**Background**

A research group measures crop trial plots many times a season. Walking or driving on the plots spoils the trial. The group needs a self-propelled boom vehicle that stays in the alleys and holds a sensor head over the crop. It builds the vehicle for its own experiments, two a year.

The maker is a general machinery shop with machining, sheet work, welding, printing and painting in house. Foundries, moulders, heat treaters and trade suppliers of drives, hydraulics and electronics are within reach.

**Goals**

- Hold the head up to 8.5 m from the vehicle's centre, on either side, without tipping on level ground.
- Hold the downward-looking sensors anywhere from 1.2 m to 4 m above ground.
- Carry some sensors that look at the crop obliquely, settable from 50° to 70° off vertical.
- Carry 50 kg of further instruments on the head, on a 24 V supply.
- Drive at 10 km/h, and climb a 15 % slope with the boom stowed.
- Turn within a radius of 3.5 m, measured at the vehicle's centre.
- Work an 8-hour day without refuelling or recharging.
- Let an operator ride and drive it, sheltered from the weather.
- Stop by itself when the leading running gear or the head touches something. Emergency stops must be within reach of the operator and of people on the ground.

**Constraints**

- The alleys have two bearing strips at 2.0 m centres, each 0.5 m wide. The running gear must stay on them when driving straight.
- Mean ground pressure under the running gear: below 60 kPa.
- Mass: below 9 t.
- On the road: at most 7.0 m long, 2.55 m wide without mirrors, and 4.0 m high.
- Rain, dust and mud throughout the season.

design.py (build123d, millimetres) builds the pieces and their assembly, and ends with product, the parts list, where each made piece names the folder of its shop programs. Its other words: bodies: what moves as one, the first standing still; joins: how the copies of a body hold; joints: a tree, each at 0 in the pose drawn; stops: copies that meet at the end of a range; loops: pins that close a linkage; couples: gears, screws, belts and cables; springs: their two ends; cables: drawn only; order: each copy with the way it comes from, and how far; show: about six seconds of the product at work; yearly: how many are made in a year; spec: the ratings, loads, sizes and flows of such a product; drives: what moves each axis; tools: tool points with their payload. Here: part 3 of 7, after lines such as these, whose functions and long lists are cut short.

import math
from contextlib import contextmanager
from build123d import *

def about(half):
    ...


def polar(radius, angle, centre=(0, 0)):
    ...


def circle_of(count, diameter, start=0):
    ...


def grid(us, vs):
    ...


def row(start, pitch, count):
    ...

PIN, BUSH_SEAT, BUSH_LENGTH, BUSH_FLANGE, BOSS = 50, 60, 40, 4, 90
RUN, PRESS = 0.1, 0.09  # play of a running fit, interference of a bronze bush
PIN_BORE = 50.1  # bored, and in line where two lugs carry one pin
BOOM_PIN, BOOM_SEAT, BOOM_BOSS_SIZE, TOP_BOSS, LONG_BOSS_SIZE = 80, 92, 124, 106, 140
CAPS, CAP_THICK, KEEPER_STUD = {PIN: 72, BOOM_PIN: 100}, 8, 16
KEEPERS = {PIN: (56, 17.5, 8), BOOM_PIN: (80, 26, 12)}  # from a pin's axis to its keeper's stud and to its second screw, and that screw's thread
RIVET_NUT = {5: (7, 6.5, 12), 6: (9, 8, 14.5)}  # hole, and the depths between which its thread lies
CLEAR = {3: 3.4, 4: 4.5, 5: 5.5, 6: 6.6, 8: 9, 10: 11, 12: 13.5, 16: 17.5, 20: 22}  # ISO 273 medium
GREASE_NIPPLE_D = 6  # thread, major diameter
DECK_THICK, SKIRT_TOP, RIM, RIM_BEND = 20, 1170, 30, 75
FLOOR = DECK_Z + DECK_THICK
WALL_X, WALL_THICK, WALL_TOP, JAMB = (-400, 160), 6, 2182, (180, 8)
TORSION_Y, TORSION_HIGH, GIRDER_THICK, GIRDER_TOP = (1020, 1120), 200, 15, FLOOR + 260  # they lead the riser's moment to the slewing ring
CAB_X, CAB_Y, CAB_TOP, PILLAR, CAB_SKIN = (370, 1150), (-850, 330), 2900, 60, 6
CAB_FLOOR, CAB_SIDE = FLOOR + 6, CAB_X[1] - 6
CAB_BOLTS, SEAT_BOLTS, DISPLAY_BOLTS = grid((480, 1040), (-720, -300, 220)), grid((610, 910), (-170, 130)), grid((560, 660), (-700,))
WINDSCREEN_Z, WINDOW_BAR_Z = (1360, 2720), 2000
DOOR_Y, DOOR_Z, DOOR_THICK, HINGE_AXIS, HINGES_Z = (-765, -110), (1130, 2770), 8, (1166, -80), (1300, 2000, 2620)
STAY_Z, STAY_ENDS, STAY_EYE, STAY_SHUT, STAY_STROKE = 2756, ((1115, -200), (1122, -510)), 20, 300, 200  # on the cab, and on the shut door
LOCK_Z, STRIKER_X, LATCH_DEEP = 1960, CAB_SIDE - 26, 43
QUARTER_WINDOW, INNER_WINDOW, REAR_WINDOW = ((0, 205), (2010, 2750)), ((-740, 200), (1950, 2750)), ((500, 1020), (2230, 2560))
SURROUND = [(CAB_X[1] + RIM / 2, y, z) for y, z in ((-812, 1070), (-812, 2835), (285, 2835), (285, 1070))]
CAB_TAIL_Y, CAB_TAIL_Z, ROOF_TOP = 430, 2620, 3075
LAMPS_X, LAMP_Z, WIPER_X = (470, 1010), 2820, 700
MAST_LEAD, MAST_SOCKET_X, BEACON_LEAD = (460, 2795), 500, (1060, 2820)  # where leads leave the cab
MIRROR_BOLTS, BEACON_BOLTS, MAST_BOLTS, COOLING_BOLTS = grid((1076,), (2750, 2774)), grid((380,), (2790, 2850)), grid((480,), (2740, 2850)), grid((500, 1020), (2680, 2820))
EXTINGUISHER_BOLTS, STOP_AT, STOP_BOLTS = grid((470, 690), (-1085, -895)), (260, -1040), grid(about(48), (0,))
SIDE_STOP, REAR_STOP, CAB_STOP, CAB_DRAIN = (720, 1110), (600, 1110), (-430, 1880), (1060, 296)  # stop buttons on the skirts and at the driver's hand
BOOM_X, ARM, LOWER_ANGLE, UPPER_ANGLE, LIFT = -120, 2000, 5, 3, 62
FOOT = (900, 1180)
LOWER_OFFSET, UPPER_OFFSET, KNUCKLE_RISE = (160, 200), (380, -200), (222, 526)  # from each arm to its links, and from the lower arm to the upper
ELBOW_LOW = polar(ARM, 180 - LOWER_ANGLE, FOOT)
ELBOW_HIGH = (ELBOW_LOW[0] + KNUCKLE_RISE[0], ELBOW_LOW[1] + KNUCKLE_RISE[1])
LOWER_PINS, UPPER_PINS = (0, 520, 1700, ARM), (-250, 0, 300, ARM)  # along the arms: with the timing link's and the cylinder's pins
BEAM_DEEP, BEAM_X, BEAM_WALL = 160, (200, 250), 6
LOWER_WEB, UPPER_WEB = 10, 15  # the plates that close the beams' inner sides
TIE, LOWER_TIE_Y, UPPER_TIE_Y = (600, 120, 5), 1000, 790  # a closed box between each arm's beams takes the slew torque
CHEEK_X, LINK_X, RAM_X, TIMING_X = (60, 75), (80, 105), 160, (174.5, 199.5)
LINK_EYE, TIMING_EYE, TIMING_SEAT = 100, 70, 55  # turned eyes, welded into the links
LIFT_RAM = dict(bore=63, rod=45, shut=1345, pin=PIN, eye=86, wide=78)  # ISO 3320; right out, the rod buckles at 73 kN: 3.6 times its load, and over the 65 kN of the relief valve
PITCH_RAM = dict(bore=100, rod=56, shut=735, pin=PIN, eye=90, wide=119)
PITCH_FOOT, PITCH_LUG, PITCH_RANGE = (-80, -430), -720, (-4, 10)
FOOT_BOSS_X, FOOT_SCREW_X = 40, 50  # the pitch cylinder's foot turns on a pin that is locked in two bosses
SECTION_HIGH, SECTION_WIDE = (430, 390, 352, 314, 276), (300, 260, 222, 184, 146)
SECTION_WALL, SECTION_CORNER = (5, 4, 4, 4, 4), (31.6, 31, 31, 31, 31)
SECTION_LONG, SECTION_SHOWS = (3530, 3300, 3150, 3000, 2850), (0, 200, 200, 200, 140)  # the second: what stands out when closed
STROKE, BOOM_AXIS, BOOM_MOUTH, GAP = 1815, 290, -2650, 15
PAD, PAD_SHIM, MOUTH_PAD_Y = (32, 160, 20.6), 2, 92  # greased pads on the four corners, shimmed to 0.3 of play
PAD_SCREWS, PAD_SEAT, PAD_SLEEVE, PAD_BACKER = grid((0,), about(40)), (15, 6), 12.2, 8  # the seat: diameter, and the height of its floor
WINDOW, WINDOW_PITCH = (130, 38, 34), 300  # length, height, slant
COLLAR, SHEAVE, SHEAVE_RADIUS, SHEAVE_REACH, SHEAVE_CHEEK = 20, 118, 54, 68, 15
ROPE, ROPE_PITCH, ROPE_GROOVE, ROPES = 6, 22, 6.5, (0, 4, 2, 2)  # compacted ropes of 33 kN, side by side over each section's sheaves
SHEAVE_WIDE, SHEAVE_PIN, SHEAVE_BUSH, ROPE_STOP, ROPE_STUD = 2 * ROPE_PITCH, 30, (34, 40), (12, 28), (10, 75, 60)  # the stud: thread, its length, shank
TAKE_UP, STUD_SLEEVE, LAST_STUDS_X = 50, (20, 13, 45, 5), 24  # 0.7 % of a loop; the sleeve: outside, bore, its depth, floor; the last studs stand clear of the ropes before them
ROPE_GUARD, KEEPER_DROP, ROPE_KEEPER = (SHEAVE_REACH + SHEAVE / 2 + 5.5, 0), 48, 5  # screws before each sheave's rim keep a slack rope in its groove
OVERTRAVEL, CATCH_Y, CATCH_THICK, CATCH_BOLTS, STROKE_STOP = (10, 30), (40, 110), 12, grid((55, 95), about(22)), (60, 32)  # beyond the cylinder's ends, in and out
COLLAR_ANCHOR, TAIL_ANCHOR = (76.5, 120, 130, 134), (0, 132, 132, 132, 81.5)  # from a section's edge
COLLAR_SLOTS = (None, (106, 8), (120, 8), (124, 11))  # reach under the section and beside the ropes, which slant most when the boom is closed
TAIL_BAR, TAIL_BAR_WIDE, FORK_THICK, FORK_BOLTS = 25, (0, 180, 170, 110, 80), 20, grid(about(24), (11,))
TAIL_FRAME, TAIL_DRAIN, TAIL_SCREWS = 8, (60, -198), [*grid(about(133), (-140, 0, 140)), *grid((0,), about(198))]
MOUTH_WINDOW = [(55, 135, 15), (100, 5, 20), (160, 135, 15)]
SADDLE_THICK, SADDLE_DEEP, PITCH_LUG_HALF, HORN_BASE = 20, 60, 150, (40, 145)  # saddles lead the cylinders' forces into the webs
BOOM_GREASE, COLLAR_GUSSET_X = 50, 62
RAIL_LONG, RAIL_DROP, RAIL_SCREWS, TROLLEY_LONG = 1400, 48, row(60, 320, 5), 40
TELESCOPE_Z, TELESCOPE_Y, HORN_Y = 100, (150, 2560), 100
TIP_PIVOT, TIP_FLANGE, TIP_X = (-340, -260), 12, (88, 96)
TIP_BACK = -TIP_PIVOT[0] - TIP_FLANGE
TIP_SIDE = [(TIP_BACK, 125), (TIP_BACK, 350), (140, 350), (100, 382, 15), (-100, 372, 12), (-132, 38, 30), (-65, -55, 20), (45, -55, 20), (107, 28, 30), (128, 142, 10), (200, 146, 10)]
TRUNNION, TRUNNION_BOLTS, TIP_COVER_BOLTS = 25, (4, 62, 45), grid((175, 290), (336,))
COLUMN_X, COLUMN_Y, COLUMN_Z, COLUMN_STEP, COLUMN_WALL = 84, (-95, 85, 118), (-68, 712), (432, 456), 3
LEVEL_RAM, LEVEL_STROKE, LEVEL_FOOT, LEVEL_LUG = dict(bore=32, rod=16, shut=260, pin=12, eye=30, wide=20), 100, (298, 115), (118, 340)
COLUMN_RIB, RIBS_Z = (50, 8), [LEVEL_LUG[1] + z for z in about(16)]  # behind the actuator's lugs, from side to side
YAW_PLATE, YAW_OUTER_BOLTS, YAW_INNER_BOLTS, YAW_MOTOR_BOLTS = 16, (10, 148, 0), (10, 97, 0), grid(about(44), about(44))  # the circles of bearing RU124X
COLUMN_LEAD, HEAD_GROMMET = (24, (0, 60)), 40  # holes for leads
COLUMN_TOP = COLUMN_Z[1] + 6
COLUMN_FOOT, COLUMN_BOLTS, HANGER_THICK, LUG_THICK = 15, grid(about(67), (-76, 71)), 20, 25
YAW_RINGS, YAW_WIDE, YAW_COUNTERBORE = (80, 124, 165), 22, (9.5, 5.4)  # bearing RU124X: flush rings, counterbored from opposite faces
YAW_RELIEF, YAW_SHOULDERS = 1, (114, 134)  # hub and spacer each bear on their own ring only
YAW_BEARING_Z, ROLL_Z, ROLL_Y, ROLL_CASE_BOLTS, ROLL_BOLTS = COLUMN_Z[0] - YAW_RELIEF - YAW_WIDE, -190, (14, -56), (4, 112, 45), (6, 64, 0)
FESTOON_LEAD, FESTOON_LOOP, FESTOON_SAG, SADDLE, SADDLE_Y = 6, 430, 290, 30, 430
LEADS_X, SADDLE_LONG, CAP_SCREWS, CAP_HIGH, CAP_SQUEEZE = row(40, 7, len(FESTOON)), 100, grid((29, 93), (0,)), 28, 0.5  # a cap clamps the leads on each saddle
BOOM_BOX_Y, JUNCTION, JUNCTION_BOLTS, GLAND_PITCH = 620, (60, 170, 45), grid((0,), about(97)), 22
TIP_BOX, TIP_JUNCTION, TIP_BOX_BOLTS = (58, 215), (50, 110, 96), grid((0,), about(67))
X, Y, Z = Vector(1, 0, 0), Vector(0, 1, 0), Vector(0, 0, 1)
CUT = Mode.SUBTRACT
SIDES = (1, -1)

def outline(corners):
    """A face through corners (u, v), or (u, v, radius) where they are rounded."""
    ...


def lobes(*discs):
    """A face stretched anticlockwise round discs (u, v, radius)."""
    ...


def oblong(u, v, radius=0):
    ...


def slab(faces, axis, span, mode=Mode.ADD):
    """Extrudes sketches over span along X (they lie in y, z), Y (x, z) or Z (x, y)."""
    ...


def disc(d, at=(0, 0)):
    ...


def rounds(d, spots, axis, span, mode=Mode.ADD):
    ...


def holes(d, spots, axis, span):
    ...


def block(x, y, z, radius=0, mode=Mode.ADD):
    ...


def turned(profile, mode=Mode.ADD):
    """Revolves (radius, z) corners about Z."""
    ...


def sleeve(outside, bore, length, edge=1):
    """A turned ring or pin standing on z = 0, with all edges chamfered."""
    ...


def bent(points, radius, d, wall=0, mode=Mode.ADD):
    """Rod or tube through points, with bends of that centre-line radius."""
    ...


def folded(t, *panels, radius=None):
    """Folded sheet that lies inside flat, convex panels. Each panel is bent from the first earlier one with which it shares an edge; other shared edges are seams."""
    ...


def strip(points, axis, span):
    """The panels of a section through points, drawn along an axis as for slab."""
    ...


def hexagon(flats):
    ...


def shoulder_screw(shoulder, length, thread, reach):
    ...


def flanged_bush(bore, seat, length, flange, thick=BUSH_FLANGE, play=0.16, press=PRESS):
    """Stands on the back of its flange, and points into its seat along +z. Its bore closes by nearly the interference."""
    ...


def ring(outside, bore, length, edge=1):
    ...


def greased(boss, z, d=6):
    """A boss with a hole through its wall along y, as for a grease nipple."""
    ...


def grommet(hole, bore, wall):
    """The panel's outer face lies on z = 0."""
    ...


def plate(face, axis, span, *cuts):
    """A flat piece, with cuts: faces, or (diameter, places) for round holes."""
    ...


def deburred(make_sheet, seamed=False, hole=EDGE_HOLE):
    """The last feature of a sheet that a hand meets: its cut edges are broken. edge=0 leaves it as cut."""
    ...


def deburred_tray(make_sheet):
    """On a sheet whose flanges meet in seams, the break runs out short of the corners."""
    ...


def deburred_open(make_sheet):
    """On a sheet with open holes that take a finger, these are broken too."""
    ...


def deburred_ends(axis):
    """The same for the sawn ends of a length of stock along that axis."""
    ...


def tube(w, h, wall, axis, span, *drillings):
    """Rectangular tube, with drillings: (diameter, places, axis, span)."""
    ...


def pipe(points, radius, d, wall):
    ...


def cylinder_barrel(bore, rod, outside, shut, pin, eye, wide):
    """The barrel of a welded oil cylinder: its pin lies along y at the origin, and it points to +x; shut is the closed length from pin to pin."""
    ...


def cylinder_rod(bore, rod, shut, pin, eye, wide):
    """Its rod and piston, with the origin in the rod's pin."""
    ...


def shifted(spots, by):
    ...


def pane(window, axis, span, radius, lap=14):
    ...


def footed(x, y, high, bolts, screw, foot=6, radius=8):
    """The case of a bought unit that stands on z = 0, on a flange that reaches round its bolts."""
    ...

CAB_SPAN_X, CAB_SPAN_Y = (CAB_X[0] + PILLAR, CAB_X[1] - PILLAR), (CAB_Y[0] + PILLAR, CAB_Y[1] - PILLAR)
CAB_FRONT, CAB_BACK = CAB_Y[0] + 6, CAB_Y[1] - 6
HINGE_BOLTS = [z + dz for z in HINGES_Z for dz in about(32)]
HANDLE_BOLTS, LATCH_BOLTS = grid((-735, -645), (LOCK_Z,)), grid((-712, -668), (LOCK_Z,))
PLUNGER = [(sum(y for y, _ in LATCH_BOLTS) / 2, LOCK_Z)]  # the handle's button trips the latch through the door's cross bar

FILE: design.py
@deburred
def make_cab_floor():
    return plate(oblong(CAB_X, CAB_Y, 6), Z, (FLOOR, CAB_FLOOR), oblong((300, 420), about(130), 20), (14, [CAB_DRAIN]), (CLEAR[12], CAB_BOLTS), (CLEAR[8], [*SEAT_BOLTS, *DISPLAY_BOLTS]))


def make_cab_pillar():
    return tube(PILLAR, PILLAR, 3, Z, (CAB_FLOOR, CAB_TOP))


@deburred
def make_cab_door_side():
    return plate(oblong(CAB_SPAN_Y, (CAB_FLOOR, CAB_TOP)), X, (CAB_SIDE - CAB_SKIN, CAB_SIDE), oblong(DOOR_Y, DOOR_Z, 110), oblong(*QUARTER_WINDOW, 60), (6, grid((HINGE_AXIS[1] + 42,), HINGE_BOLTS)))


@deburred
def make_cab_inner_side():
    return plate(oblong(CAB_SPAN_Y, (CAB_FLOOR, CAB_TOP)), X, (CAB_X[0] + 6, CAB_X[0] + 6 + CAB_SKIN), oblong(*INNER_WINDOW, 110), oblong(about(130), (1000, FLOOR + 50), 20), (6, shifted(STOP_BOLTS, CAB_STOP)))


LAMP_BOLTS, WIPER_BOLTS = grid(about(22), (0,)), grid((WIPER_X - 60, WIPER_X + 60), (LAMP_Z,))


@deburred
def make_cab_front():
    bolts = [*(spot for x in LAMPS_X for spot in shifted(LAMP_BOLTS, (x, LAMP_Z + 45))), *WIPER_BOLTS, *MIRROR_BOLTS]
    panes = [oblong((CAB_SPAN_X[0] + 18, CAB_SPAN_X[1] - 18), z, 25) for z in ((WINDSCREEN_Z[0], WINDOW_BAR_Z - 18), (WINDOW_BAR_Z + 18, WINDSCREEN_Z[1]))]
    return plate(oblong(CAB_SPAN_X, (CAB_FLOOR, CAB_TOP)), Y, (CAB_FRONT, CAB_FRONT + CAB_SKIN), panes, (6, bolts), (9, [*grid(LAMPS_X, (LAMP_Z + 25,)), (WIPER_X, LAMP_Z)]))


@deburred
def make_cab_back():
    return plate(oblong(CAB_SPAN_X, (CAB_FLOOR, CAB_TOP)), Y, (CAB_BACK - CAB_SKIN, CAB_BACK), oblong(*REAR_WINDOW, 60), (6, COOLING_BOLTS), (12, [MAST_LEAD, BEACON_LEAD]))


def make_cab_grommet():
    return grommet(12, 7, CAB_SKIN)


def make_bay_front():
    with BuildPart() as piece:
        folded(3, *strip([(CAB_X[0], CAB_BACK - 4), (WALL_X[1], CAB_BACK - 4), (WALL_X[1], 597)], Z, (GIRDER_TOP + 2, WALL_TOP)), radius=5)
    return piece.part


@deburred
def make_cab_ceiling():
    return plate(oblong(CAB_X, (CAB_Y[0], CAB_TAIL_Y), 6), Z, (CAB_TOP, CAB_TOP + 3))


@deburred_tray
def make_cab_tail():
    (left, right), front, knee = CAB_X, CAB_Y[1], CAB_TAIL_Z + 70
    with BuildPart() as tail:
        folded(3, *strip([(CAB_TAIL_Y, CAB_TOP), (CAB_TAIL_Y, knee), (front + 2, CAB_TAIL_Z)], X, CAB_X),
               *([(x, CAB_TAIL_Y, CAB_TOP), (x, CAB_TAIL_Y, knee), (x, front + 2, CAB_TAIL_Z), (x, front + 2, CAB_TOP)] for x in (left, right)), radius=4)
        holes(RIVET_NUT[6][0], BEACON_BOLTS, X, (right - 3, right))
        holes(RIVET_NUT[6][0], MAST_BOLTS, Y, (CAB_TAIL_Y - 3, CAB_TAIL_Y))
        holes(10, [(BEACON_BOLTS[0][0], BEACON_LEAD[1])], X, (right - 3, right))
        holes(10, [(MAST_SOCKET_X, MAST_LEAD[1])], Y, (CAB_TAIL_Y - 3, CAB_TAIL_Y))
    return tail.part


@deburred_tray
def make_cab_roof():
    eaves = CAB_TOP + 3.5
    line = [(CAB_TAIL_Y, eaves), (CAB_TAIL_Y - 20, ROOF_TOP), (-480, ROOF_TOP), (CAB_Y[0] + 30, ROOF_TOP - 55), (CAB_Y[0], eaves)]
    left, right = ([(x + side * 0.2 * (z - eaves), y, z) for y, z in line] for x, side in zip(CAB_X, SIDES))
    with BuildPart() as roof:
        folded(2, *([left[k], left[k + 1], right[k + 1], right[k]] for k in (1, 0, 2, 3)), left, right, radius=4)
    return roof.part


def make_door_surround():
    return pipe(SURROUND, 160, RIM, 2.5)


def make_upper_windscreen():
    return pane(((CAB_SPAN_X[0] + 18, CAB_SPAN_X[1] - 18), (WINDOW_BAR_Z + 18, WINDSCREEN_Z[1])), Y, (CAB_FRONT - 5, CAB_FRONT), 30)


def make_lower_windscreen():
    return pane(((CAB_SPAN_X[0] + 18, CAB_SPAN_X[1] - 18), (WINDSCREEN_Z[0], WINDOW_BAR_Z - 18)), Y, (CAB_FRONT - 5, CAB_FRONT), 30)


def make_quarter_glass():
    return pane(QUARTER_WINDOW, X, (CAB_SIDE, CAB_SIDE + 5), 70)


def make_inner_glass():
    return pane(INNER_WINDOW, X, (CAB_X[0] + 1, CAB_X[0] + 6), 120)


def make_rear_glass():
    return pane(REAR_WINDOW, Y, (CAB_BACK, CAB_BACK + 5), 70)


DOOR_FACE = CAB_SIDE + DOOR_THICK


@deburred
def make_door_frame():
    (front, back), (low, high) = DOOR_Y, DOOR_Z
    lights = [outline([(front + 12, a, r), (back - 40, a, r), (back - 40, b, 15), (front + 12, b, 15)]) for a, b, r in ((low + 12, 1946, 100), (high - 12, 1974, 100))]
    return plate(oblong((front - 14, back + 14), (low - 14, high + 14), 120), X, (CAB_SIDE, DOOR_FACE), lights, (16, PLUNGER), (6, [*grid((HINGE_AXIS[1] - 36,), HINGE_BOLTS), *HANDLE_BOLTS, *LATCH_BOLTS]))


def make_door_glass():
    (front, back), (low, high) = DOOR_Y, DOOR_Z
    return plate(oblong((front - 8, back - 24), (low - 8, high + 8), 112), X, (DOOR_FACE, DOOR_FACE + 5), oblong((front - 30, front + 150), (1920, 2000), 10))


def make_door_lock():
    with BuildPart() as lock:
        slab(oblong((DOOR_Y[0] - 5, DOOR_Y[0] + 145), (1925, 1995), 10), X, (DOOR_FACE, DOOR_FACE + 10))
        slab(oblong((DOOR_Y[0] + 42, DOOR_Y[0] + 108), (1930, 1990), 8), X, (DOOR_FACE, DOOR_FACE + 42))
        rounds(24, PLUNGER, X, (DOOR_FACE + 42, DOOR_FACE + 50))  # button, with the key barrel
        rounds(12, PLUNGER, X, (CAB_SIDE + 0.5, DOOR_FACE))
        holes(CLEAR[6], HANDLE_BOLTS, X, (DOOR_FACE, DOOR_FACE + 10))
    return lock.part


def make_door_latch():
    front, x = DOOR_Y[0] + 9, (CAB_SIDE - LATCH_DEEP, CAB_SIDE)
    with BuildPart() as latch:
        block(x, (front, front + 106), (LOCK_Z - 20, LOCK_Z + 20), 3)
        block((x[0], STRIKER_X + 7), (front, front + 22), (LOCK_Z - 7.5, LOCK_Z + 7.5), mode=CUT)  # its jaw, which closes this slot behind the striker, isn't drawn
        holes(CLEAR[6], LATCH_BOLTS, X, x)
    return latch.part


def make_door_striker():
    return plate(disc(12), Z, (0, 50))


def stay_lug(reach, thick):
    return plate(outline([(-12, -20, 8), (reach, -20), (reach, 20), (-12, 20, 8)]), Z, (0, thick), (6, [(0, 0)]))


def make_cab_stay_lug():
    return stay_lug(CAB_SIDE - CAB_SKIN - STAY_ENDS[0][0], 25)


def make_door_stay_lug():
    return stay_lug(CAB_SIDE - STAY_ENDS[1][0], 10)


def make_stay_screw():
    return shoulder_screw(8, STAY_EYE + 0.4, 6, 11)


def stay_half(d, x, bore=0):
    with BuildPart() as half:
        rounds(18, [(0, 0)], Y, about(STAY_EYE / 2))
        rounds(d, [(0, 0)], X, x)
        holes(8 + RUN, [(0, 0)], Y, about(STAY_EYE / 2))
        if bore:
            holes(bore, [(0, 0)], X, (20, x[1]))
    return half.part


def make_door_stay_barrel():
    return stay_half(17, (0, STAY_SHUT - 20), 8 + RUN)


def make_door_stay_rod():
    return stay_half(8, (25 - STAY_SHUT, 0))


def make_door_hinge_leaf():
    base = CAB_SIDE - HINGE_AXIS[0]
    with BuildPart() as leaf:
        block((base, base + 8), (0, 56), about(50))
        for z in ((-50, -20), (20, 50)):
            slab(lobes((0, 0, 12), (base + 6, 14, 6)), Z, z)
        rounds(10, [(0, 0)], Z, about(50))
        slab(outline([(base, 14), (16, 14), (16, -6), (28, -6), (28, 24), (base, 24)]), Z, about(15))  # stop at 90 degrees
        holes(CLEAR[6], grid((42,), about(32)), X, (base, base + 8))
    return leaf.part


def make_door_hinge_strap():
    base = DOOR_FACE - HINGE_AXIS[0]
    with BuildPart() as strap:
        block((base, base + 8), (-50, -22), about(50))
        block((base, base + 8), (-24, 0), about(19.8))
        rounds(24, [(0, 0)], Z, about(19.8))
        holes(10 + RUN, [(0, 0)], Z, about(20))
        holes(CLEAR[6], grid((-36,), about(32)), X, (base, base + 8))
    return strap.part


def make_work_lamp():
    with BuildPart() as lamp:
        slab(oblong(about(34), (-30, 12), 5), Y, (-4, 0))
        block(about(10), (-30, 0), (-40, -14))
        slab(oblong(about(55), (-84, -16), 30), Y, (-90, -26))
        slab(oblong(about(46), (-76, -24), 24), Y, (-90, -86), CUT)
        holes(CLEAR[6], LAMP_BOLTS, Y, (-4, 0))
    return lamp.part


def make_wiper():
    """Motor, arms and blade as one, parked"""
    with BuildPart() as wiper:
        slab(lobes((WIPER_X - 60, LAMP_Z, 14), (WIPER_X + 60, LAMP_Z, 14)), Y, (-5, 0))
        rounds(26, grid((WIPER_X - 25, WIPER_X + 25), (LAMP_Z,)), Y, (-40, 0))
        slab([lobes((x, LAMP_Z, 6), (x - 190, 2430, 4)) for x in (WIPER_X - 25, WIPER_X + 25)], Y, (-40, -32))
        block((WIPER_X - 222, WIPER_X - 158), (-40, -22), (2420, 2440))
        block((WIPER_X - 222, WIPER_X - 212), (-26, -5.5), (2180, 2680))
        holes(CLEAR[6], WIPER_BOLTS, Y, (-5, 0))
    return wiper.part


def make_mirror():
    with BuildPart() as piece:
        slab(oblong((1066, 1088), (2738, 2806), 5), Y, (-6, 0))
        bent([(1077, -3, 2797), (1077, -70, 2797), (1270, -70, 2797), (1270, -70, 2640)], 25, 14)
        slab(oblong((1185, 1355), (2540, 2760), 28), Y, (-56, -20))
        rounds(50, [(1270, 2650)], Y, (-84, -50))
        holes(CLEAR[6], MIRROR_BOLTS, Y, (-6, 0))
    return piece.part


def make_beacon():
    with BuildPart() as beacon:
        slab(oblong((365, 395), (2775, 2885)), X, (0, 5))
        slab(lobes((12, 380, 12), (62, 420, 30)), Z, (2875, 2885))
        with Locations((62, 420, 2885)):
            Cylinder(52, 150, align=(Align.CENTER, Align.CENTER, Align.MIN))
        fillet(beacon.edges().sort_by(Axis.Z)[-1], 30)
        holes(CLEAR[6], BEACON_BOLTS, X, (0, 5))
    return beacon.part


def make_anemometer():
    mast = (MAST_BOLTS[0][0] + 40, 24)
    with BuildPart() as head:
        slab(oblong((mast[0] - 56, mast[0] + 20), (2720, 2870), 5), Y, (0, 6))
        rounds(42, [mast], Z, (2720, 3320))
        rounds(140, [mast], Z, (3320, 3345))
        rounds(10, shifted(circle_of(4, 110, 45), mast), Z, (3345, 3385))
        rounds(140, [mast], Z, (3385, 3402))
        holes(CLEAR[6], MAST_BOLTS, Y, (0, 6))
    return head.part


def make_seat():
    with BuildPart() as chair:
        footed((635, 885), (-200, 160), 380, SEAT_BOLTS, 8)
        slab(outline([(-320, 380, 30), (215, 380, 30), (250, 1150, 40), (160, 1150, 40), (110, 490, 40), (-320, 500, 50)]), X, (530, 990))
        for x in (500, 1020):
            block((x - 35, x + 35), (-330, 190), (640, 700), 20)
            rounds(36, [(x, -280)], Z, (700, 830))
    return chair.part


def make_display():
    with BuildPart() as display:
        footed((590, 630), (-720, -680), 800, DISPLAY_BOLTS, 8)
        slab(outline([(-750, 790), (-690, 790), (-640, 1050), (-740, 1060)]), X, (470, 750))
    return display.part


def make_air_conditioner():
    with BuildPart() as unit:
        footed((525, 995), (2650, 2850), 240, COOLING_BOLTS, 6, radius=25)
        slab([oblong((u, u + 80), (2680, 2740), 10) for u in row(560, 107, 4)], Z, (230, 240), CUT)
    return unit.part


# ---------------------------------------------------------------- riser

def plus(a, b):
    return (a[0] + b[0], a[1] + b[1])


def pivot_pin(length, d=PIN):
    """From ground bar, bought quenched and tempered."""
    with BuildPart() as pin:
        sleeve(d, 0, length, 1.5)
        holes(12, [(0, 0)], Z, (0, 28))
        holes(12, [(0, 0)], Z, (length - 28, length))
        if d in KEEPERS:
            _, off, thread = KEEPERS[d]
            holes(thread, [(off, 0)], Z, (length - 24, length))
    return pin.part

PIN_SPANS = {"Arm pin": about(BEAM_X[1]), "Boom pin": about(BEAM_X[1]), "Link pin": about(LINK_X[1]), "Timing pin": (TIMING_X[0], BEAM_X[1]), "Lug pin": about(CHEEK_X[1])}
PIN_SIZES = {"Arm pin": PIN, "Boom pin": BOOM_PIN, "Link pin": BOOM_PIN, "Timing pin": PIN, "Lug pin": PIN}


def pin_length(name):
    return PIN_SPANS[name][1] - PIN_SPANS[name][0] + 0.6


def make_arm_pin():
    return pivot_pin(pin_length("Arm pin"))


def make_boom_pin():
    return pivot_pin(pin_length("Boom pin"), BOOM_PIN)


def make_link_pin():
    return pivot_pin(pin_length("Link pin"), BOOM_PIN)


def make_timing_pin():
    return pivot_pin(pin_length("Timing pin"))


def make_lug_pin():
    return pivot_pin(pin_length("Lug pin"))


def make_flush_pin():
    with BuildPart() as pin:
        sleeve(PIN, 0, 2 * CHEEK_X[1], 1.5)
        holes(10.5, grid((0,), [CHEEK_X[1] + x for x in about(FOOT_SCREW_X)]), Y, (8, PIN / 2))
    return pin.part


def make_pin_cap():
    return plate(disc(CAPS[PIN]), Z, (0, CAP_THICK), (CLEAR[12], [(0, 0)]))


def make_boom_pin_cap():
    return plate(disc(CAPS[BOOM_PIN]), Z, (0, CAP_THICK), (CLEAR[12], [(0, 0)]))


def pin_keeper(d):
    """A cap whose tail sits over a welded stud, so that the pin turns only in its bushes."""
    reach, off, thread = KEEPERS[d]
    return plate(lobes((0, 0, CAPS[d] / 2), (reach, 0, KEEPER_STUD + 2)), Z, (0, CAP_THICK), (CLEAR[12], [(0, 0)]), (CLEAR[thread], [(off, 0)]), (KEEPER_STUD + 1, [(reach, 0)]))


def make_pin_keeper():
    return pin_keeper(PIN)


def make_boom_pin_keeper():
    return pin_keeper(BOOM_PIN)


def make_keeper_stud():
    return plate(disc(KEEPER_STUD), Z, (0, CAP_THICK + 2))


def make_boom_bush():
    return flanged_bush(BOOM_PIN, BOOM_SEAT, BUSH_LENGTH, 110, play=0.2)


LONG_BOSS, SHORT_BOSS = BEAM_X[0] - BUSH_FLANGE - 0.5, LINK_X[0] - BUSH_FLANGE - 0.5  # half lengths
BOOM_BOSS = (LINK_X[0] + BUSH_FLANGE + 0.5, LONG_BOSS)


def make_long_boss():
    r, deep = BOOM_SEAT / 2, BUSH_LENGTH + 2
    half = [(r - 2, deep), (r, deep), (r, 1), (r + 1, 0), (LONG_BOSS_SIZE / 2 - 1, 0), (LONG_BOSS_SIZE / 2, 1)]
    with BuildPart() as boss:
        turned([*half, *((radius, 2 * LONG_BOSS - z) for radius, z in reversed(half))])
    return greased(boss.part, LONG_BOSS)


def make_short_boss():
    return greased(ring(BOOM_BOSS_SIZE, BOOM_SEAT, 2 * SHORT_BOSS), SHORT_BOSS)


def make_boom_boss():
    return greased(ring(BOOM_BOSS_SIZE, BOOM_SEAT, BOOM_BOSS[1] - BOOM_BOSS[0]), BOOM_GREASE)


def make_top_boss():
    return ring(TOP_BOSS, BOOM_PIN + 0.2, BEAM_X[1] - BEAM_X[0])


def make_arm_boss():
    return ring(BOSS, PIN + 0.2, BEAM_X[1] - BEAM_X[0])


def make_foot_boss():
    return greased(ring(BOSS, PIN_BORE, CHEEK_X[1] - FOOT_BOSS_X), FOOT_SCREW_X - FOOT_BOSS_X, 10)


def make_ram_spacer():
    return plate(disc(60), Z, about(RAM_X - LIFT_RAM["wide"] / 2 - 0.5), (51, [(0, 0)]))


@deburred
def make_tower_plate():
    link = plus(FOOT, LOWER_OFFSET)
    box = (TORSION_Y[0] - 0.08, FLOOR + TORSION_HIGH)
    corners = [(FOOT[0] - 200, FLOOR), (box[0], FLOOR), box, (link[0] + 90, box[1]), (link[0] + 90, link[1] + 95, 80), (link[0] - 60, link[1] + 95, 80), (FOOT[0] - 95, FOOT[1] + 95, 100)]
    return plate(outline(corners), X, (0, CHEEK_X[1] - CHEEK_X[0]), (LONG_BOSS_SIZE + 0.4, [FOOT]), (BOOM_BOSS_SIZE + 0.4, [link]))


@deburred
def make_elbow_plate():
    links = [plus(ELBOW_LOW, LOWER_OFFSET), plus(ELBOW_HIGH, UPPER_OFFSET)]
    return plate(lobes((*ELBOW_LOW, 100), (*links[1], 95), (*ELBOW_HIGH, 86)), X, (0, CHEEK_X[1] - CHEEK_X[0]), (LONG_BOSS_SIZE + 0.4, [ELBOW_LOW, ELBOW_HIGH]), (BOOM_BOSS_SIZE + 0.4, links), (110, [(-730, 1700)]))


@deburred
def make_bracket_plate():
    return plate(lobes((0, 0, 72), (*PITCH_FOOT, 70), (*UPPER_OFFSET, 88)), X, (0, CHEEK_X[1] - CHEEK_X[0]), (BOOM_BOSS_SIZE + 0.4, [(0, 0), UPPER_OFFSET]), (BOSS + 0.4, [PITCH_FOOT]), (130, [(100, -210)]))


def boss_holes(pins):
    return [disc((TOP_BOSS if y in (0, ARM) else BOSS) + 0.4, (y, 0)) for y in pins]


def beam_channel(pins, web):
    half, (inner, outer) = BEAM_DEEP / 2, BEAM_X
    with BuildPart() as channel:
        folded(BEAM_WALL, *strip([(inner + web, -half), (outer, -half), (outer, half), (inner + web, half)], Y, (pins[0] - 75, pins[-1] + 75)), radius=8)
        slab(boss_holes(pins), X, BEAM_X, CUT)
    return channel.part


def beam_web(pins, web):
    return plate(oblong((pins[0] - 75, pins[-1] + 75), about(BEAM_DEEP / 2)), X, (BEAM_X[0], BEAM_X[0] + web), boss_holes(pins))


@deburred
def make_lower_arm_channel():
    return beam_channel(LOWER_PINS, LOWER_WEB)


@deburred
def make_lower_arm_web():
    return beam_web(LOWER_PINS, LOWER_WEB)


@deburred
def make_upper_arm_channel():
    return beam_channel(UPPER_PINS, UPPER_WEB)


@deburred
def make_upper_arm_web():
    return beam_web(UPPER_PINS, UPPER_WEB)


def make_arm_tie():
    """Half of an arm's torsion box."""
    long, high = TIE[0] / 2, TIE[1] / 2
    with BuildPart() as half:
        folded(TIE[2], *strip([(-long, 0), (-long, high), (long, high), (long, 0)], X, about(BEAM_X[0])), radius=2 * TIE[2])
        holes(8, grid((0,), about(long - 30)), Z, (0, high))  # drains
    return half.part


@deburred
def make_boom_guide():
    low = BEAM_DEEP / 2
    return plate(outline([(250, low), (410, low), (390, low + 190, 30), (270, low + 190, 30)]), X, about(5), (44, [(330, low + 60), (330, low + 135)]))


def flat_link(length, wide, end, eye):
    """A flat bar with a round eye at each end."""
    with BuildPart() as link:
        slab(oblong((0, length), about(wide / 2)), X, (0, 25))
        rounds(end, [(0, 0), (length, 0)], X, (0, 25))
        holes(eye + 0.4, [(0, 0), (length, 0)], X, (0, 25))
    return link.part


TIMING_ENDS = polar(LOWER_PINS[1], -LOWER_ANGLE, ELBOW_LOW), polar(UPPER_PINS[0], UPPER_ANGLE, ELBOW_HIGH)


@deburred
def make_levelling_link():
    return flat_link(ARM, 84, 150, LINK_EYE)


@deburred
def make_timing_link():
    return flat_link(math.dist(*TIMING_ENDS), 76, 104, TIMING_EYE)


def make_link_eye():
    return ring(LINK_EYE, BOOM_PIN + RUN, 25)


def make_timing_eye():
    return ring(TIMING_EYE, TIMING_SEAT, 25)


def make_timing_bush():
    return ring(TIMING_SEAT + 0.08, PIN + 0.06, 25, 0.5)


def make_lift_cylinder_barrel():
    return cylinder_barrel(outside=75, **LIFT_RAM)


def make_lift_cylinder_rod():
    return cylinder_rod(**LIFT_RAM)


def make_pitch_cylinder_barrel():
    return cylinder_barrel(outside=115, **{**PITCH_RAM, "wide": 2 * FOOT_BOSS_X - 1})


def make_pitch_cylinder_rod():
    return cylinder_rod(**PITCH_RAM)


# ---------------------------------------------------------------- boom

def section_line(n, side, out=0):
    """Half of a section's outline, from one seam to the other."""
    x, z, corner = SECTION_WIDE[n] / 2 + out, SECTION_HIGH[n] / 2 + out, SECTION_CORNER[n] + 0.4 * out
    return [(u, side * v) for u, v in ((x, 0), (x, z - corner), (x - corner, z), (corner - x, z), (-x, z - corner), (-x, 0))]


def section_face(n, out=0):
    return outline([*section_line(n, 1, out)[1:-1], *section_line(n, -1, out)[-2:0:-1]])


def tail_pad_y(n):
    return SECTION_LONG[n] - MOUTH_PAD_Y


def corners_of(n, y):
    """Planes on a section's four corner facets, the upper two first: z outward, y along the boom."""
    x, z = (size[n] / 2 - SECTION_CORNER[n] / 2 for size in (SECTION_WIDE, SECTION_HIGH))
    return [Plane((u * x, y, v * z), x_dir=(v, 0, -u), z_dir=(u, 0, v)) for v in SIDES for u in (-1, 1)]


def rail_z(n):
    return SECTION_HIGH[n] / 2 - RAIL_DROP


ANTENNA_BOLTS, INCLINOMETER_BOLTS = grid((-95,), (1760, 1860)), grid((-95,), (2250, 2330))


def shell(n, side):
    """The upper or lower half of a boom section."""
    wide, high, (long, tall, slant) = SECTION_WIDE[n], SECTION_HIGH[n], WINDOW
    with BuildPart() as half:
        folded(SECTION_WALL[n], *strip(section_line(n, side), Y, (0, SECTION_LONG[n])), radius=2 * SECTION_WALL[n])
        for d, y in [(CLEAR[6], MOUTH_PAD_Y)] * (n < 4) + [(CLEAR[8], tail_pad_y(n))] * (n > 0):
            extrude([plane * disc(d, spot) for plane in corners_of(n, y) for spot in PAD_SCREWS], amount=8, both=True, mode=CUT)
        if n < 4:  # grease for the loaded pads: nipples under the mouth, and holes on top that meet the next section's tail pads at full reach
            d, planes = (8, corners_of(n, tail_pad_y(n + 1) - SECTION_SHOWS[n + 1] - STROKE)[:2]) if side > 0 else (GREASE_NIPPLE_D, corners_of(n, MOUTH_PAD_Y)[2:])
            extrude([plane * disc(d) for plane in planes], amount=8, both=True, mode=CUT)
        if 0 < n < 4:
            holes(CLEAR[8], CATCH_BOLTS, X, about(wide))
        if n:
            low = side * 0.14 * high - tall / 2
            slab([outline([(y, low, 8), (y + long - slant, low, 8), (y + long, low + tall, 8), (y + slant, low + tall, 8)]) for y in row(220 + 30 * side, WINDOW_PITCH, 7)], X, about(wide), CUT)
        if n and side > 0:
            holes(5, grid([20 + y for y in RAIL_SCREWS], (rail_z(n),)), X, (0, wide))
        elif side > 0:
            holes(6, [*ANTENNA_BOLTS, *INCLINOMETER_BOLTS, *shifted(JUNCTION_BOLTS, (0, BOOM_BOX_Y))], Z, (0, high))
            slab(outline(MOUTH_WINDOW), X, about(wide), CUT)
    return half.part


def make_outer_upper_shell():
    return shell(0, 1)


def make_outer_lower_shell():
    return shell(0, -1)


@deburred
def make_first_upper_shell():
    return shell(1, 1)


@deburred
def make_first_lower_shell():
    return shell(1, -1)


@deburred
def make_second_upper_shell():
    return shell(2, 1)


@deburred
def make_second_lower_shell():
    return shell(2, -1)


@deburred
def make_third_upper_shell():
    return shell(3, 1)


@deburred
def make_third_lower_shell():
    return shell(3, -1)


@deburred
def make_fourth_upper_shell():
    return shell(4, 1)


@deburred
def make_fourth_lower_shell():
    return shell(4, -1)


def ropes_x(n):
    """Where the ropes lie that run over a section's sheaves."""
    return row(-ROPE_PITCH * (ROPES[n] - 1) / 2, ROPE_PITCH, ROPES[n])


def studs_x(n):
    return ropes_x(n) if n < 3 else about(LAST_STUDS_X)


def sheave_gap(n):
    return ROPES[n] // 2 * (SHEAVE_WIDE + 0.3) + 0.3


def rope_slot(n, z, beside=8):
    return oblong(about(ropes_x(n)[-1] + beside), z, 6)


def collar(n):
    """Under the section: the slot for its own ropes, and the holes for the studs of the next one's."""
    x, z, anchor = SECTION_WIDE[n] / 2 + 22, SECTION_HIGH[n] / 2, COLLAR_ANCHOR[n]
    cheek = sheave_gap(n or 1) / 2 + SHEAVE_CHEEK
    under = [(x, -z - 10, 25), (cheek + 30, -z - 45, 20)] if n else [(x, -z - 45, 25)]  # the outer collar alone bears the first ropes' whole pull
    half = [(x, z + 22, 30), *under, (cheek + (20, -6, 8, -6)[n], -z - anchor - (20 if n < 3 else 4), 18)]
    cuts = [rope_slot(n, (-z - COLLAR_SLOTS[n][0], -z - 89), COLLAR_SLOTS[n][1])] if n else []
    cuts += [(STUD_SLEEVE[1], grid(studs_x(n + 1), (-z - anchor,))), (8, shifted(FORK_BOLTS, (0, z)))] if n < 3 else []
    with BuildPart() as piece:
        add(plate(outline([*half, *((-u, *rest) for u, *rest in reversed(half))]), Y, (0, COLLAR), section_face(n, 0.08), *cuts))
        if n < 3:
            holes(6, grid(studs_x(n + 1), (COLLAR / 2,)), Z, (-z - anchor - 20, -z - anchor))
    return piece.part


@deburred
def make_outer_collar():
    return collar(0)


@deburred
def make_first_collar():
    return collar(1)


@deburred
def make_second_collar():
    return collar(2)


@deburred
def make_third_collar():
    return collar(3)


@deburred
def make_collar_gusset():
    under = -SECTION_HIGH[0] / 2
    return plate(outline([(COLLAR, under), (COLLAR, under - 85), (COLLAR + 15, under - 85), (COLLAR + 190, under - 10), (COLLAR + 190, under)]), X, about(5))


@deburred
def make_mouth_doubler():
    return plate(oblong((COLLAR, 200), about(SECTION_HIGH[0] / 2 - 45), 10), X, about(3), outline(MOUTH_WINDOW))


@deburred
def make_boom_tail():
    """A frame: tail sheaves, pads and rope ends are reached through it."""
    return plate(section_face(0), Y, (0, TAIL_FRAME), section_face(0, -30), (6, TAIL_SCREWS), (14, [TAIL_DRAIN]))


@deburred
def make_tail_cover():
    return plate(section_face(0, -3), Y, (0, 3), (CLEAR[6], TAIL_SCREWS), (14, [TAIL_DRAIN]))


PIVOT = (-BOOM_MOUTH, -BOOM_AXIS)  # in the outer section's frame


@deburred
def make_boom_cheek():
    y, z = PIVOT
    return plate(lobes((y, z, 90), (y + 190, -60, 40), (y + 120, 100, 40), (y - 120, 100, 40), (y - 190, -60, 40)), X, (0, 15), (BOOM_BOSS_SIZE + 0.4, [PIVOT]))


@deburred
def make_pitch_lug():
    y, z, under = PIVOT[0] + PITCH_LUG, PIVOT[1], -SECTION_HIGH[0] / 2
    half = [(PITCH_LUG_HALF, under), (PITCH_LUG_HALF, under - SADDLE_DEEP), (40, z - 62, 50)]
    return plate(outline([(y + side * u, *rest) for side in SIDES for u, *rest in half[::side]]), X, (0, CHEEK_X[1] - CHEEK_X[0]), (PIN_BORE, [(y, z)]))


def saddle(n, side, deep, *cuts):
    """A rib across a section's top or bottom, from web to web."""
    x, z = SECTION_WIDE[n] / 2, SECTION_HIGH[n] / 2
    half = [(x, z - 22), (x, z + 15, 10), (CHEEK_X[1] + 12, z + deep, 20)]
    return plate(outline([(u * way, v * side, *r) for way in SIDES for u, v, *r in half[::way]]), Y, (0, SADDLE_THICK), section_face(n, 0.08), *cuts)


@deburred
def make_pitch_saddle():
    return saddle(0, -1, SADDLE_DEEP)


@deburred
def make_horn_saddle():
    return saddle(1, 1, SADDLE_DEEP, rope_slot(1, (SECTION_HIGH[1] / 2 - GAP, SECTION_HIGH[1] / 2 + GAP + 2)))  # the rope stops enter it as the boom closes


TELESCOPE_AXIS = SECTION_HIGH[0] / 2 + TELESCOPE_Z
TELESCOPE_BOLTS = [(y + dy, TELESCOPE_AXIS) for y in TELESCOPE_Y for dy in about(25)]


@deburred
def make_cylinder_cheek():
    top = SECTION_HIGH[0] / 2
    return plate(lobes((-25, TELESCOPE_AXIS, 34), (-110, top + 8, 8), (110, top + 8, 8), (25, TELESCOPE_AXIS, 34)), X, (0, 12), (CLEAR[16], grid(about(25), (TELESCOPE_AXIS,))), (30, [(0, top + 36)]))


@deburred
def make_horn():
    top = SECTION_HIGH[1] / 2
    (front, back), y, knee, high = HORN_BASE, HORN_Y + 20, top + SADDLE_DEEP + 4, TELESCOPE_AXIS + 54
    corners = [(front, top), (back, top), (back, knee), (y + 54, knee + 30, 20), (y + 54, high, 50), (y - 50, high, 50), (front, knee)]
    return plate(outline(corners), X, (0, CHEEK_X[1] - CHEEK_X[0]), (PIN_BORE, [(y, TELESCOPE_AXIS)]), (CLEAR[6], grid((front + 18, back - 18), (top + 22,))))


TELESCOPE_SHUT = SECTION_SHOWS[1] - HORN_Y - 20  # the rod's pin ahead of the outer mouth, when closed
TELESCOPE_PISTON = (TELESCOPE_Y[1] - 120, TELESCOPE_Y[1] - 60)  # when closed


def make_telescope_cylinder_barrel():
    axis, (front, back) = [(0, TELESCOPE_AXIS)], TELESCOPE_Y
    with BuildPart() as barrel:
        rounds(90, axis, Y, TELESCOPE_Y)
        for y in TELESCOPE_Y:
            slab(oblong(about(CHEEK_X[0]), (TELESCOPE_AXIS - 48, TELESCOPE_AXIS + 48), 10), Y, (y - 50, y + 50))
        block(about(35), (back - 40, back + 40), (TELESCOPE_AXIS + 45, TELESCOPE_AXIS + 120), 6)  # holding valve
        bent([(0, front, TELESCOPE_AXIS + 40), (0, front, TELESCOPE_AXIS + 105), (0, front + 400, TELESCOPE_AXIS + 105), (0, front + 640, TELESCOPE_AXIS + 66), (0, back - 30, TELESCOPE_AXIS + 66)], 40, 20)  # pipe 20 x 2 to the rod side
        holes(80, axis, Y, (TELESCOPE_PISTON[0] - STROKE, TELESCOPE_PISTON[1]))
        holes(60, axis, Y, (front + 50, TELESCOPE_PISTON[0]))  # stop tube
        holes(45 + RUN, axis, Y, (front - 50, front + 50))
        for side in SIDES:
            holes(16, TELESCOPE_BOLTS, X, (side * 29, side * CHEEK_X[0]))
    return barrel.part


def make_telescope_cylinder_rod():
    piston = [TELESCOPE_SHUT + y for y in TELESCOPE_PISTON]
    with BuildPart() as rod:
        rounds(45, [(0, 0)], Y, (0, piston[1]))
        rounds(80 - RUN, [(0, 0)], Y, piston)
        rounds(86, [(0, 0)], X, about(CHEEK_X[0] - 0.5))
        holes(PIN + RUN, [(0, 0)], X, about(CHEEK_X[0]))
    return rod.part


def pad_strip(thick, *cuts):
    return plate(oblong(about(PAD[0] / 2), about(PAD[1] / 2)), Z, (0, thick), *cuts)


def make_mouth_pad():
    return pad_strip(PAD[2], (6, PAD_SCREWS), (5, [(0, 0)]))


def make_pad_shim():
    return pad_strip(PAD_SHIM, (CLEAR[8], [*PAD_SCREWS, (0, 0)]))


def make_pad_backer():
    return plate(oblong(about(12), about(55), 3), Z, (-PAD_BACKER, 0), (8, PAD_SCREWS))


def make_pad_sleeve():
    return plate(disc(PAD_SLEEVE - 0.2), Z, (0, PAD_SEAT[1]), (CLEAR[8], [(0, 0)]))


def make_tail_pad():
    with BuildPart() as piece:
        add(pad_strip(PAD[2], (PAD_SLEEVE, PAD_SCREWS)))
        holes(PAD_SEAT[0], PAD_SCREWS, Z, (PAD_SEAT[1], PAD[2]))
    return piece.part


def make_stroke_stop():
    """A pair catches a section whose rope has parted; in use they stay clear, and the cylinder's own ends take its force."""
    return plate(oblong(*(about(size / 2) for size in STROKE_STOP), 2), Z, (0, CATCH_THICK))


def make_catch_block():
    """Bolted inside each web of a mouth, between the next section's stroke stops."""
    return plate(oblong(CATCH_Y, about(38), 3), X, about(CATCH_THICK / 2), (8, CATCH_BOLTS))


@deburred
def make_sheave_cheek():
    nose = ROPE_GUARD[0] + 13
    return plate(outline([(0, -32), (SHEAVE_REACH + 10, -32, 30), (nose, -13, 12), (nose, 13, 12), (SHEAVE_REACH + 10, 32, 30), (0, 32)]), X, (0, SHEAVE_CHEEK), (SHEAVE_PIN + RUN, [(SHEAVE_REACH, 0)]), (8, [ROPE_GUARD]))


def sheave_pin(n):
    return pivot_pin(sheave_gap(n) + 2 * SHEAVE_CHEEK + 0.6, SHEAVE_PIN)


def make_long_sheave_pin():
    return sheave_pin(1)


def make_sheave_pin():
    return sheave_pin(2)


def make_sheave_pin_cap():
    return plate(disc(SHEAVE_PIN + 14), Z, (0, 5), (CLEAR[12], [(0, 0)]))


def rope_notches(n, z):
    """Open below; a rope's swaged stop bears behind each."""
    return [lobes((x, z - 20, ROPE / 2 + 0.5), (x, z, ROPE / 2 + 0.5)) for x in ropes_x(n)]


def tail_bar(n):
    half, anchor = SECTION_HIGH[n] / 2, SECTION_HIGH[n] / 2 - TAIL_ANCHOR[n]
    cuts = [rope_slot(n, (half - 118, half - 92))] if n < 4 else []
    cuts += [rope_notches(n - 1, -half - GAP / 2), rope_notches(n - 1, anchor), oblong(about(ropes_x(n - 1)[-1] + 9), (anchor - 36, anchor - 16), 3), (6, grid(ropes_x(n - 1), (anchor - KEEPER_DROP,)))] if n > 1 else []
    return plate(oblong(about(TAIL_BAR_WIDE[n] / 2), (2 - half - GAP, half), 4), Y, (0, TAIL_BAR), *cuts)


def make_first_tail_bar():
    return tail_bar(1)


def make_second_tail_bar():
    return tail_bar(2)


def make_third_tail_bar():
    return tail_bar(3)


def make_fourth_tail_bar():
    return tail_bar(4)


def rope_fork(n):
    low = SECTION_WALL[n - 1] + GAP - 2
    half = [(ropes_x(n)[-1] + 16, -low), (ropes_x(n)[-1] + 16, 0), (54, 0), (54, 46, 6), (26, 46, 6), (26, 26, 6)]
    return plate(outline([*half, *((-x, *rest) for x, *rest in reversed(half))]), Y, (-FORK_THICK, 0), rope_notches(n, -SECTION_WALL[n - 1] - GAP / 2), (CLEAR[8], FORK_BOLTS))


@deburred
def make_outer_rope_fork():
    return rope_fork(1)


@deburred
def make_rope_fork():
    return rope_fork(2)


def make_rope_stop():
    return ring(ROPE_STOP[0], ROPE, ROPE_STOP[1])


KEEPER_BOLTS = grid(about(ROPE_PITCH / 2), (-KEEPER_DROP,))


def make_rope_keeper():
    """It closes a tail bar's window and two of its notches, just under the ropes."""
    return plate(oblong(about(ROPE_PITCH - 0.5), (-KEEPER_DROP - 11, -ROPE / 2 - 1), 3), Y, (0, ROPE_KEEPER), (CLEAR[6], KEEPER_BOLTS))


def make_stud_sleeve():
    """A rope stud's shank is drawn through its collar and into this, by a nut and its lock nut. Its bore ends in the drill's cone."""
    (outside, bore, deep, floor), hole = STUD_SLEEVE, CLEAR[ROPE_STUD[0]] / 2
    r, long, cone = outside / 2, deep + floor, (bore / 2 - hole) / math.tan(math.radians(59))
    with BuildPart() as piece:
        turned([(r, 0), (r, long), (bore / 2, long), (bore / 2, floor), (hole, floor - cone), (hole, 0)])
    return piece.part


def make_rope_stud():
    thread, length, shank = ROPE_STUD
    with BuildPart() as end:
        turned([(0, -length), (thread / 2, -length), (thread / 2, 0), (thread / 2 + 1, 0), (thread / 2 + 1, shank - 5), (ROPE / 2 + 1, shank), (0, shank)])
    return end.part


def make_sheave_bush():
    return ring(SHEAVE_BUSH[0], SHEAVE_PIN + 0.04, SHEAVE_BUSH[1], 0.3)


SHEAVE_GROOVES = [(SHEAVE_WIDE + z) / 2 for z in about(ROPE_PITCH)]


def make_sheave():
    r, floor = ROPE_GROOVE / 2, SHEAVE_RADIUS - ROPE / 2
    with BuildPart() as sheave:
        sleeve(SHEAVE, SHEAVE_BUSH[0] - 0.04, SHEAVE_WIDE)
        for z in SHEAVE_GROOVES:
            revolve(Plane.XZ * lobes((floor + r, z, r), (SHEAVE, z, r)), Axis.Z, mode=CUT)
    return sheave.part


RAIL_SECTION = [(0, -6), (5, -6), (5, -15), (10, -15), (10, 15), (5, 15), (5, 6), (0, 6)]


@deburred_ends(Axis.Y)
def make_festoon_rail():
    with BuildPart() as rail:
        slab(outline(RAIL_SECTION), Y, (0, RAIL_LONG))
        holes(CLEAR[5], grid(RAIL_SCREWS, (0,)), X, (0, 10))
    return rail.part


TROLLEY_NUT_Z = 1


def make_trolley():
    half = [(1, 6.4), (4.6, 6.4), (4.6, 15.4), (10.4, 15.4), (10.4, 6), (14, 6)]
    with BuildPart() as trolley:
        slab(oblong((1, 22), about(23), 2), Y, about(TROLLEY_LONG / 2))
        rounds(SADDLE, [(0, -4)], X, (20, SADDLE_LONG))  # saddle for the leads
        holes(CLEAR[5], CAP_SCREWS, Z, about(SADDLE))
        slab([Pos(spot) * hexagon(8.3) for spot in CAP_SCREWS], Z, (-SADDLE, TROLLEY_NUT_Z), CUT)
        slab(outline([*half, *((x, -z) for x, z in reversed(half))]), Y, about(TROLLEY_LONG), CUT)
    return trolley.part


def make_lead_cap():
    """Its feet close on the saddle when the leads are squeezed."""
    with BuildPart() as cap:
        slab(outline([(-13, 11), (13, 11), (13, CAP_HIGH, 6), (-13, CAP_HIGH, 6)]), X, (22.5, SADDLE_LONG))
        holes(SADDLE, [(0, 0)], X, (0, SADDLE_LONG))
        holes(SADDLE + 2 * (FESTOON_LEAD - CAP_SQUEEZE), [(0, 0)], X, (LEADS_X[0] - 4, LEADS_X[-1] + 4))
        holes(CLEAR[5], CAP_SCREWS, Z, (0, CAP_HIGH))
    return cap.part


def antenna_dish(base):
    turned([(0, base), (26, base), (26, base + 14), (86, base + 20), (88, base + 36), (72, base + 54), (36, base + 64), (0, base + 66)])


def make_boom_antenna():
    with BuildPart() as antenna:
        footed(about(14), about(14), 220, grid((0,), about(50)), 6)
        antenna_dish(220)
    return antenna.part


def make_inertial_unit():
    with BuildPart() as unit:
        footed(about(18), about(28), 36, grid((0,), about(40)), 6, radius=4)
    return unit.part


# ---------------------------------------------------------------- tip

@deburred
def make_tip_flange():
    low, high = -TIP_PIVOT[1] - 165, -TIP_PIVOT[1] + 165
    return plate(outline([(-104, low, 20), (104, low, 20), (104, high - 30, 20), (30, high + 12, 20), (-30, high + 12, 20), (-104, high - 30, 20)]), Y, (TIP_BACK, -TIP_PIVOT[0]), (50, [(0, 300)]), (6, shifted(TIP_BOX_BOLTS, TIP_BOX)))


@deburred_open
def make_tip_side():
    return plate(outline(TIP_SIDE), X, (0, TIP_X[1] - TIP_X[0]), oblong((-52, 58), (252, 334), 8), (TRUNNION + 0.2, [(0, 0)]), (8, circle_of(*TRUNNION_BOLTS)), (5, TIP_COVER_BOLTS), (22, [(-45, 175)]), (10, grid((5, 30), (175,))))


@deburred
def make_tip_bar():
    return plate(oblong(about(TIP_X[0]), (35, 80)), Y, (-127, -119))


@deburred
def make_tip_cover():
    x = TIP_X[1] + 2
    with BuildPart() as piece:
        folded(2, *strip([(x, 322), (x, 372), (x - 30, 398), (30 - x, 398), (-x, 372), (-x, 322)], Y, (150, TIP_BACK - 3)))
        holes(CLEAR[5], TIP_COVER_BOLTS, X, about(x))
    return piece.part


def make_actuator_lug():
    return plate(outline([(-30, -18), (16, -18, 14), (16, 18, 14), (-30, 18)]), X, (0, 6), (LEVEL_RAM["pin"] + RUN, [(0, 0)]))


def make_levelling_actuator_barrel():
    with BuildPart() as barrel:
        add(cylinder_barrel(outside=40, **LEVEL_RAM))
        rounds(44, [(0, 46)], X, (55, 175))  # motor
    return barrel.part


def make_levelling_actuator_rod():
    return cylinder_rod(**LEVEL_RAM)


@deburred
def make_column_front():
    return plate(oblong(about(COLUMN_X - COLUMN_WALL), COLUMN_Z), Y, (COLUMN_Y[0], COLUMN_Y[0] + COLUMN_WALL))


@deburred
def make_column_side():
    (front, back, upper), (low, high) = COLUMN_Y, COLUMN_Z
    corners = [(front, low), (back + COLUMN_WALL, low), (back + COLUMN_WALL, COLUMN_STEP[0]), (upper + COLUMN_WALL, COLUMN_STEP[1]), (upper + COLUMN_WALL, high), (front, high)]
    return plate(outline(corners), X, (0, COLUMN_WALL), (44.3, [(0, 0)]))


@deburred
def make_column_back():
    _, back, upper = COLUMN_Y
    with BuildPart() as piece:
        folded(COLUMN_WALL, *strip([(back, COLUMN_Z[0] + YAW_PLATE), (back, COLUMN_STEP[0]), (upper, COLUMN_STEP[1]), (upper, COLUMN_Z[1])], X, about(COLUMN_X - COLUMN_WALL)), radius=4)
        holes(COLUMN_LEAD[0], COLUMN_LEAD[1:], Y, (0, upper))
    return piece.part


def make_column_rib():
    x, back, (deep, thick) = COLUMN_X - COLUMN_WALL, COLUMN_Y[1], COLUMN_RIB
    return plate(oblong(about(x), (back - deep, back)), Z, about(thick / 2))


def make_column_foot():
    """The yaw plate, and the head with it, hangs from this frame."""
    low = COLUMN_Z[0] + YAW_PLATE
    return plate(oblong(about(COLUMN_X - COLUMN_WALL), (COLUMN_Y[0] + COLUMN_WALL, COLUMN_Y[1])), Z, (low, low + COLUMN_FOOT), oblong(about(55), about(55), 8), (10, COLUMN_BOLTS))


def make_column_grommet():
    return grommet(COLUMN_LEAD[0], 18, COLUMN_WALL)


TIP_ANTENNA_BOLTS = grid((0,), (-60, 40))


@deburred
def make_column_top():
    return plate(oblong(about(COLUMN_X), (COLUMN_Y[0], COLUMN_Y[2] + 3), 6), Z, (COLUMN_Z[1], COLUMN_TOP), (6, TIP_ANTENNA_BOLTS))


def make_tip_antenna():
    with BuildPart() as antenna:
        block(about(12), about(62), (0, 4), 5)
        antenna_dish(2)
        holes(CLEAR[6], grid((0,), about(50)), Z, (0, 4))
        holes(12, grid((0,), about(50)), Z, (4, 70))
    return antenna.part


def make_column_boss():
    return ring(44, 32, 20)


def make_column_bush():
    return flanged_bush(TRUNNION, 32, 20, 42, TIP_X[0] - COLUMN_X - 0.4, RUN, 0.06)


def make_trunnion():
    reach = TIP_X[1] - COLUMN_X + 20
    with BuildPart() as pin:
        turned([(0, -8), (39, -8), (40, -7), (40, 0), (TRUNNION / 2, 0), (TRUNNION / 2, reach - 1), (TRUNNION / 2 - 1, reach), (0, reach)])
        holes(CLEAR[8], circle_of(*TRUNNION_BOLTS), Z, (-8, 0))
    return pin.part


@deburred
def make_yaw_plate():
    face = oblong(about(COLUMN_X - COLUMN_WALL - 0.5), (COLUMN_Y[0] + COLUMN_WALL + 1, COLUMN_Y[1] + 3), 6)
    return plate(face, Z, (COLUMN_Z[0], COLUMN_Z[0] + YAW_PLATE), (70.3, [(0, 0)]), (5, circle_of(*YAW_OUTER_BOLTS)), (6, YAW_MOTOR_BOLTS), (CLEAR[10], COLUMN_BOLTS))


def make_yaw_gearmotor_case():
    with BuildPart() as case:
        block(about(52), about(52), (0, 8), 8)
        turned([(0, -5), (35, -5), (35, 8), (45, 8), (45, 130), (0, 130)])
        holes(26 + RUN, [(0, 0)], Z, (-5, 60))
        holes(50 + RUN, [(0, 0)], Z, (20, 60))  # its own output bearings locate the shaft
        block(about(40), about(40), (130, 330), 10)  # motor, brake and encoder
        holes(CLEAR[6], YAW_MOTOR_BOLTS, Z, (0, 8))
    return case.part


def make_yaw_gearmotor_shaft():
    with BuildPart() as shaft:
        turned([(0, -50), (11, -50), (11, -19), (13, -19), (13, 20.2), (25, 20.2), (25, 59.8), (0, 59.8)])
        block((8, 13.5), about(3), (-47, -22))  # key DIN 6885, 6 x 6
    return shaft.part


def yaw_ring(bore, outside, bolts, face):
    """face: the one from which it is counterbored."""
    d, deep = YAW_COUNTERBORE
    with BuildPart() as piece:
        add(plate(disc(outside), Z, (0, YAW_WIDE), (bore, [(0, 0)]), (CLEAR[5], circle_of(*bolts))))
        holes(d, circle_of(*bolts), Z, (face - deep, face + deep))
    return piece.part


def make_yaw_bearing_outer_ring():
    return yaw_ring(YAW_RINGS[1] + RUN, YAW_RINGS[2], YAW_OUTER_BOLTS, 0)


def make_yaw_bearing_inner_ring():
    return yaw_ring(*YAW_RINGS[:2], YAW_INNER_BOLTS, YAW_WIDE)


def make_yaw_spacer():
    return plate(disc(YAW_RINGS[2]), Z, (-YAW_RELIEF, 0), (YAW_SHOULDERS[1], [(0, 0)]), (CLEAR[5], circle_of(*YAW_OUTER_BOLTS)))


YAW_HUB = (12, 18)  # flange and spigot: the keyed shaft floats in it, with its shoulder 2 clear


def make_yaw_hub():
    (flange, spigot), shoulder = YAW_HUB, YAW_SHOULDERS[0] / 2
    with BuildPart() as hub:
        turned([(11.02, -flange), (65, -flange), (66, 1 - flange), (66, -YAW_RELIEF), (shoulder, -YAW_RELIEF), (shoulder, 0), (39.97, 0), (39.97, spigot - 1), (39, spigot), (12, spigot), (11.02, spigot - 1)])
        block((0, 13.8), about(3.02), (-flange, spigot), mode=CUT)
        holes(5, circle_of(*YAW_INNER_BOLTS), Z, (-flange, 0))
    return hub.part


@deburred
def make_yaw_hanger():
    top = YAW_BEARING_Z - YAW_HUB[0]
    return plate(lobes((0, ROLL_Z, 76), (46, top - 4, 4), (-46, top - 4, 4)), Y, (ROLL_Y[0], ROLL_Y[0] + HANGER_THICK), (CLEAR[8], shifted(circle_of(*ROLL_CASE_BOLTS), (0, ROLL_Z))), (40, [(0, ROLL_Z)]))


def make_yaw_gusset():
    top, back = YAW_BEARING_Z - YAW_HUB[0], ROLL_Y[0] + HANGER_THICK
    return plate(outline([(back, top), (back, top - 62), (back + 6, top - 62), (back + 26, top - 10), (back + 26, top)]), X, about(5))

def make_roll_drive_case():
    back, front = ROLL_Y[0], ROLL_Y[1] + 10
    middle = (back + front) / 2
    with BuildPart() as case:
        rounds(146, [(0, 0)], Y, (front, back))
        rounds(54, [(85, middle)], Z, (-45, 60))  # worm
        slab(oblong((middle - 38, middle + 38), (-22, 54), 12), X, (100, 235))  # motor
        holes(90 + RUN, [(0, 0)], Y, (front, back - 25))
        holes(8, circle_of(*ROLL_CASE_BOLTS), Y, (back - 20, back))
    return case.part


def make_roll_drive_flange():
    with BuildPart() as flange:
        rounds(90, [(0, 0)], Y, (ROLL_Y[1], ROLL_Y[0] - 25.2))
        holes(8, circle_of(*ROLL_BOLTS), Y, (ROLL_Y[1], ROLL_Y[1] + 20))
    return flange.part
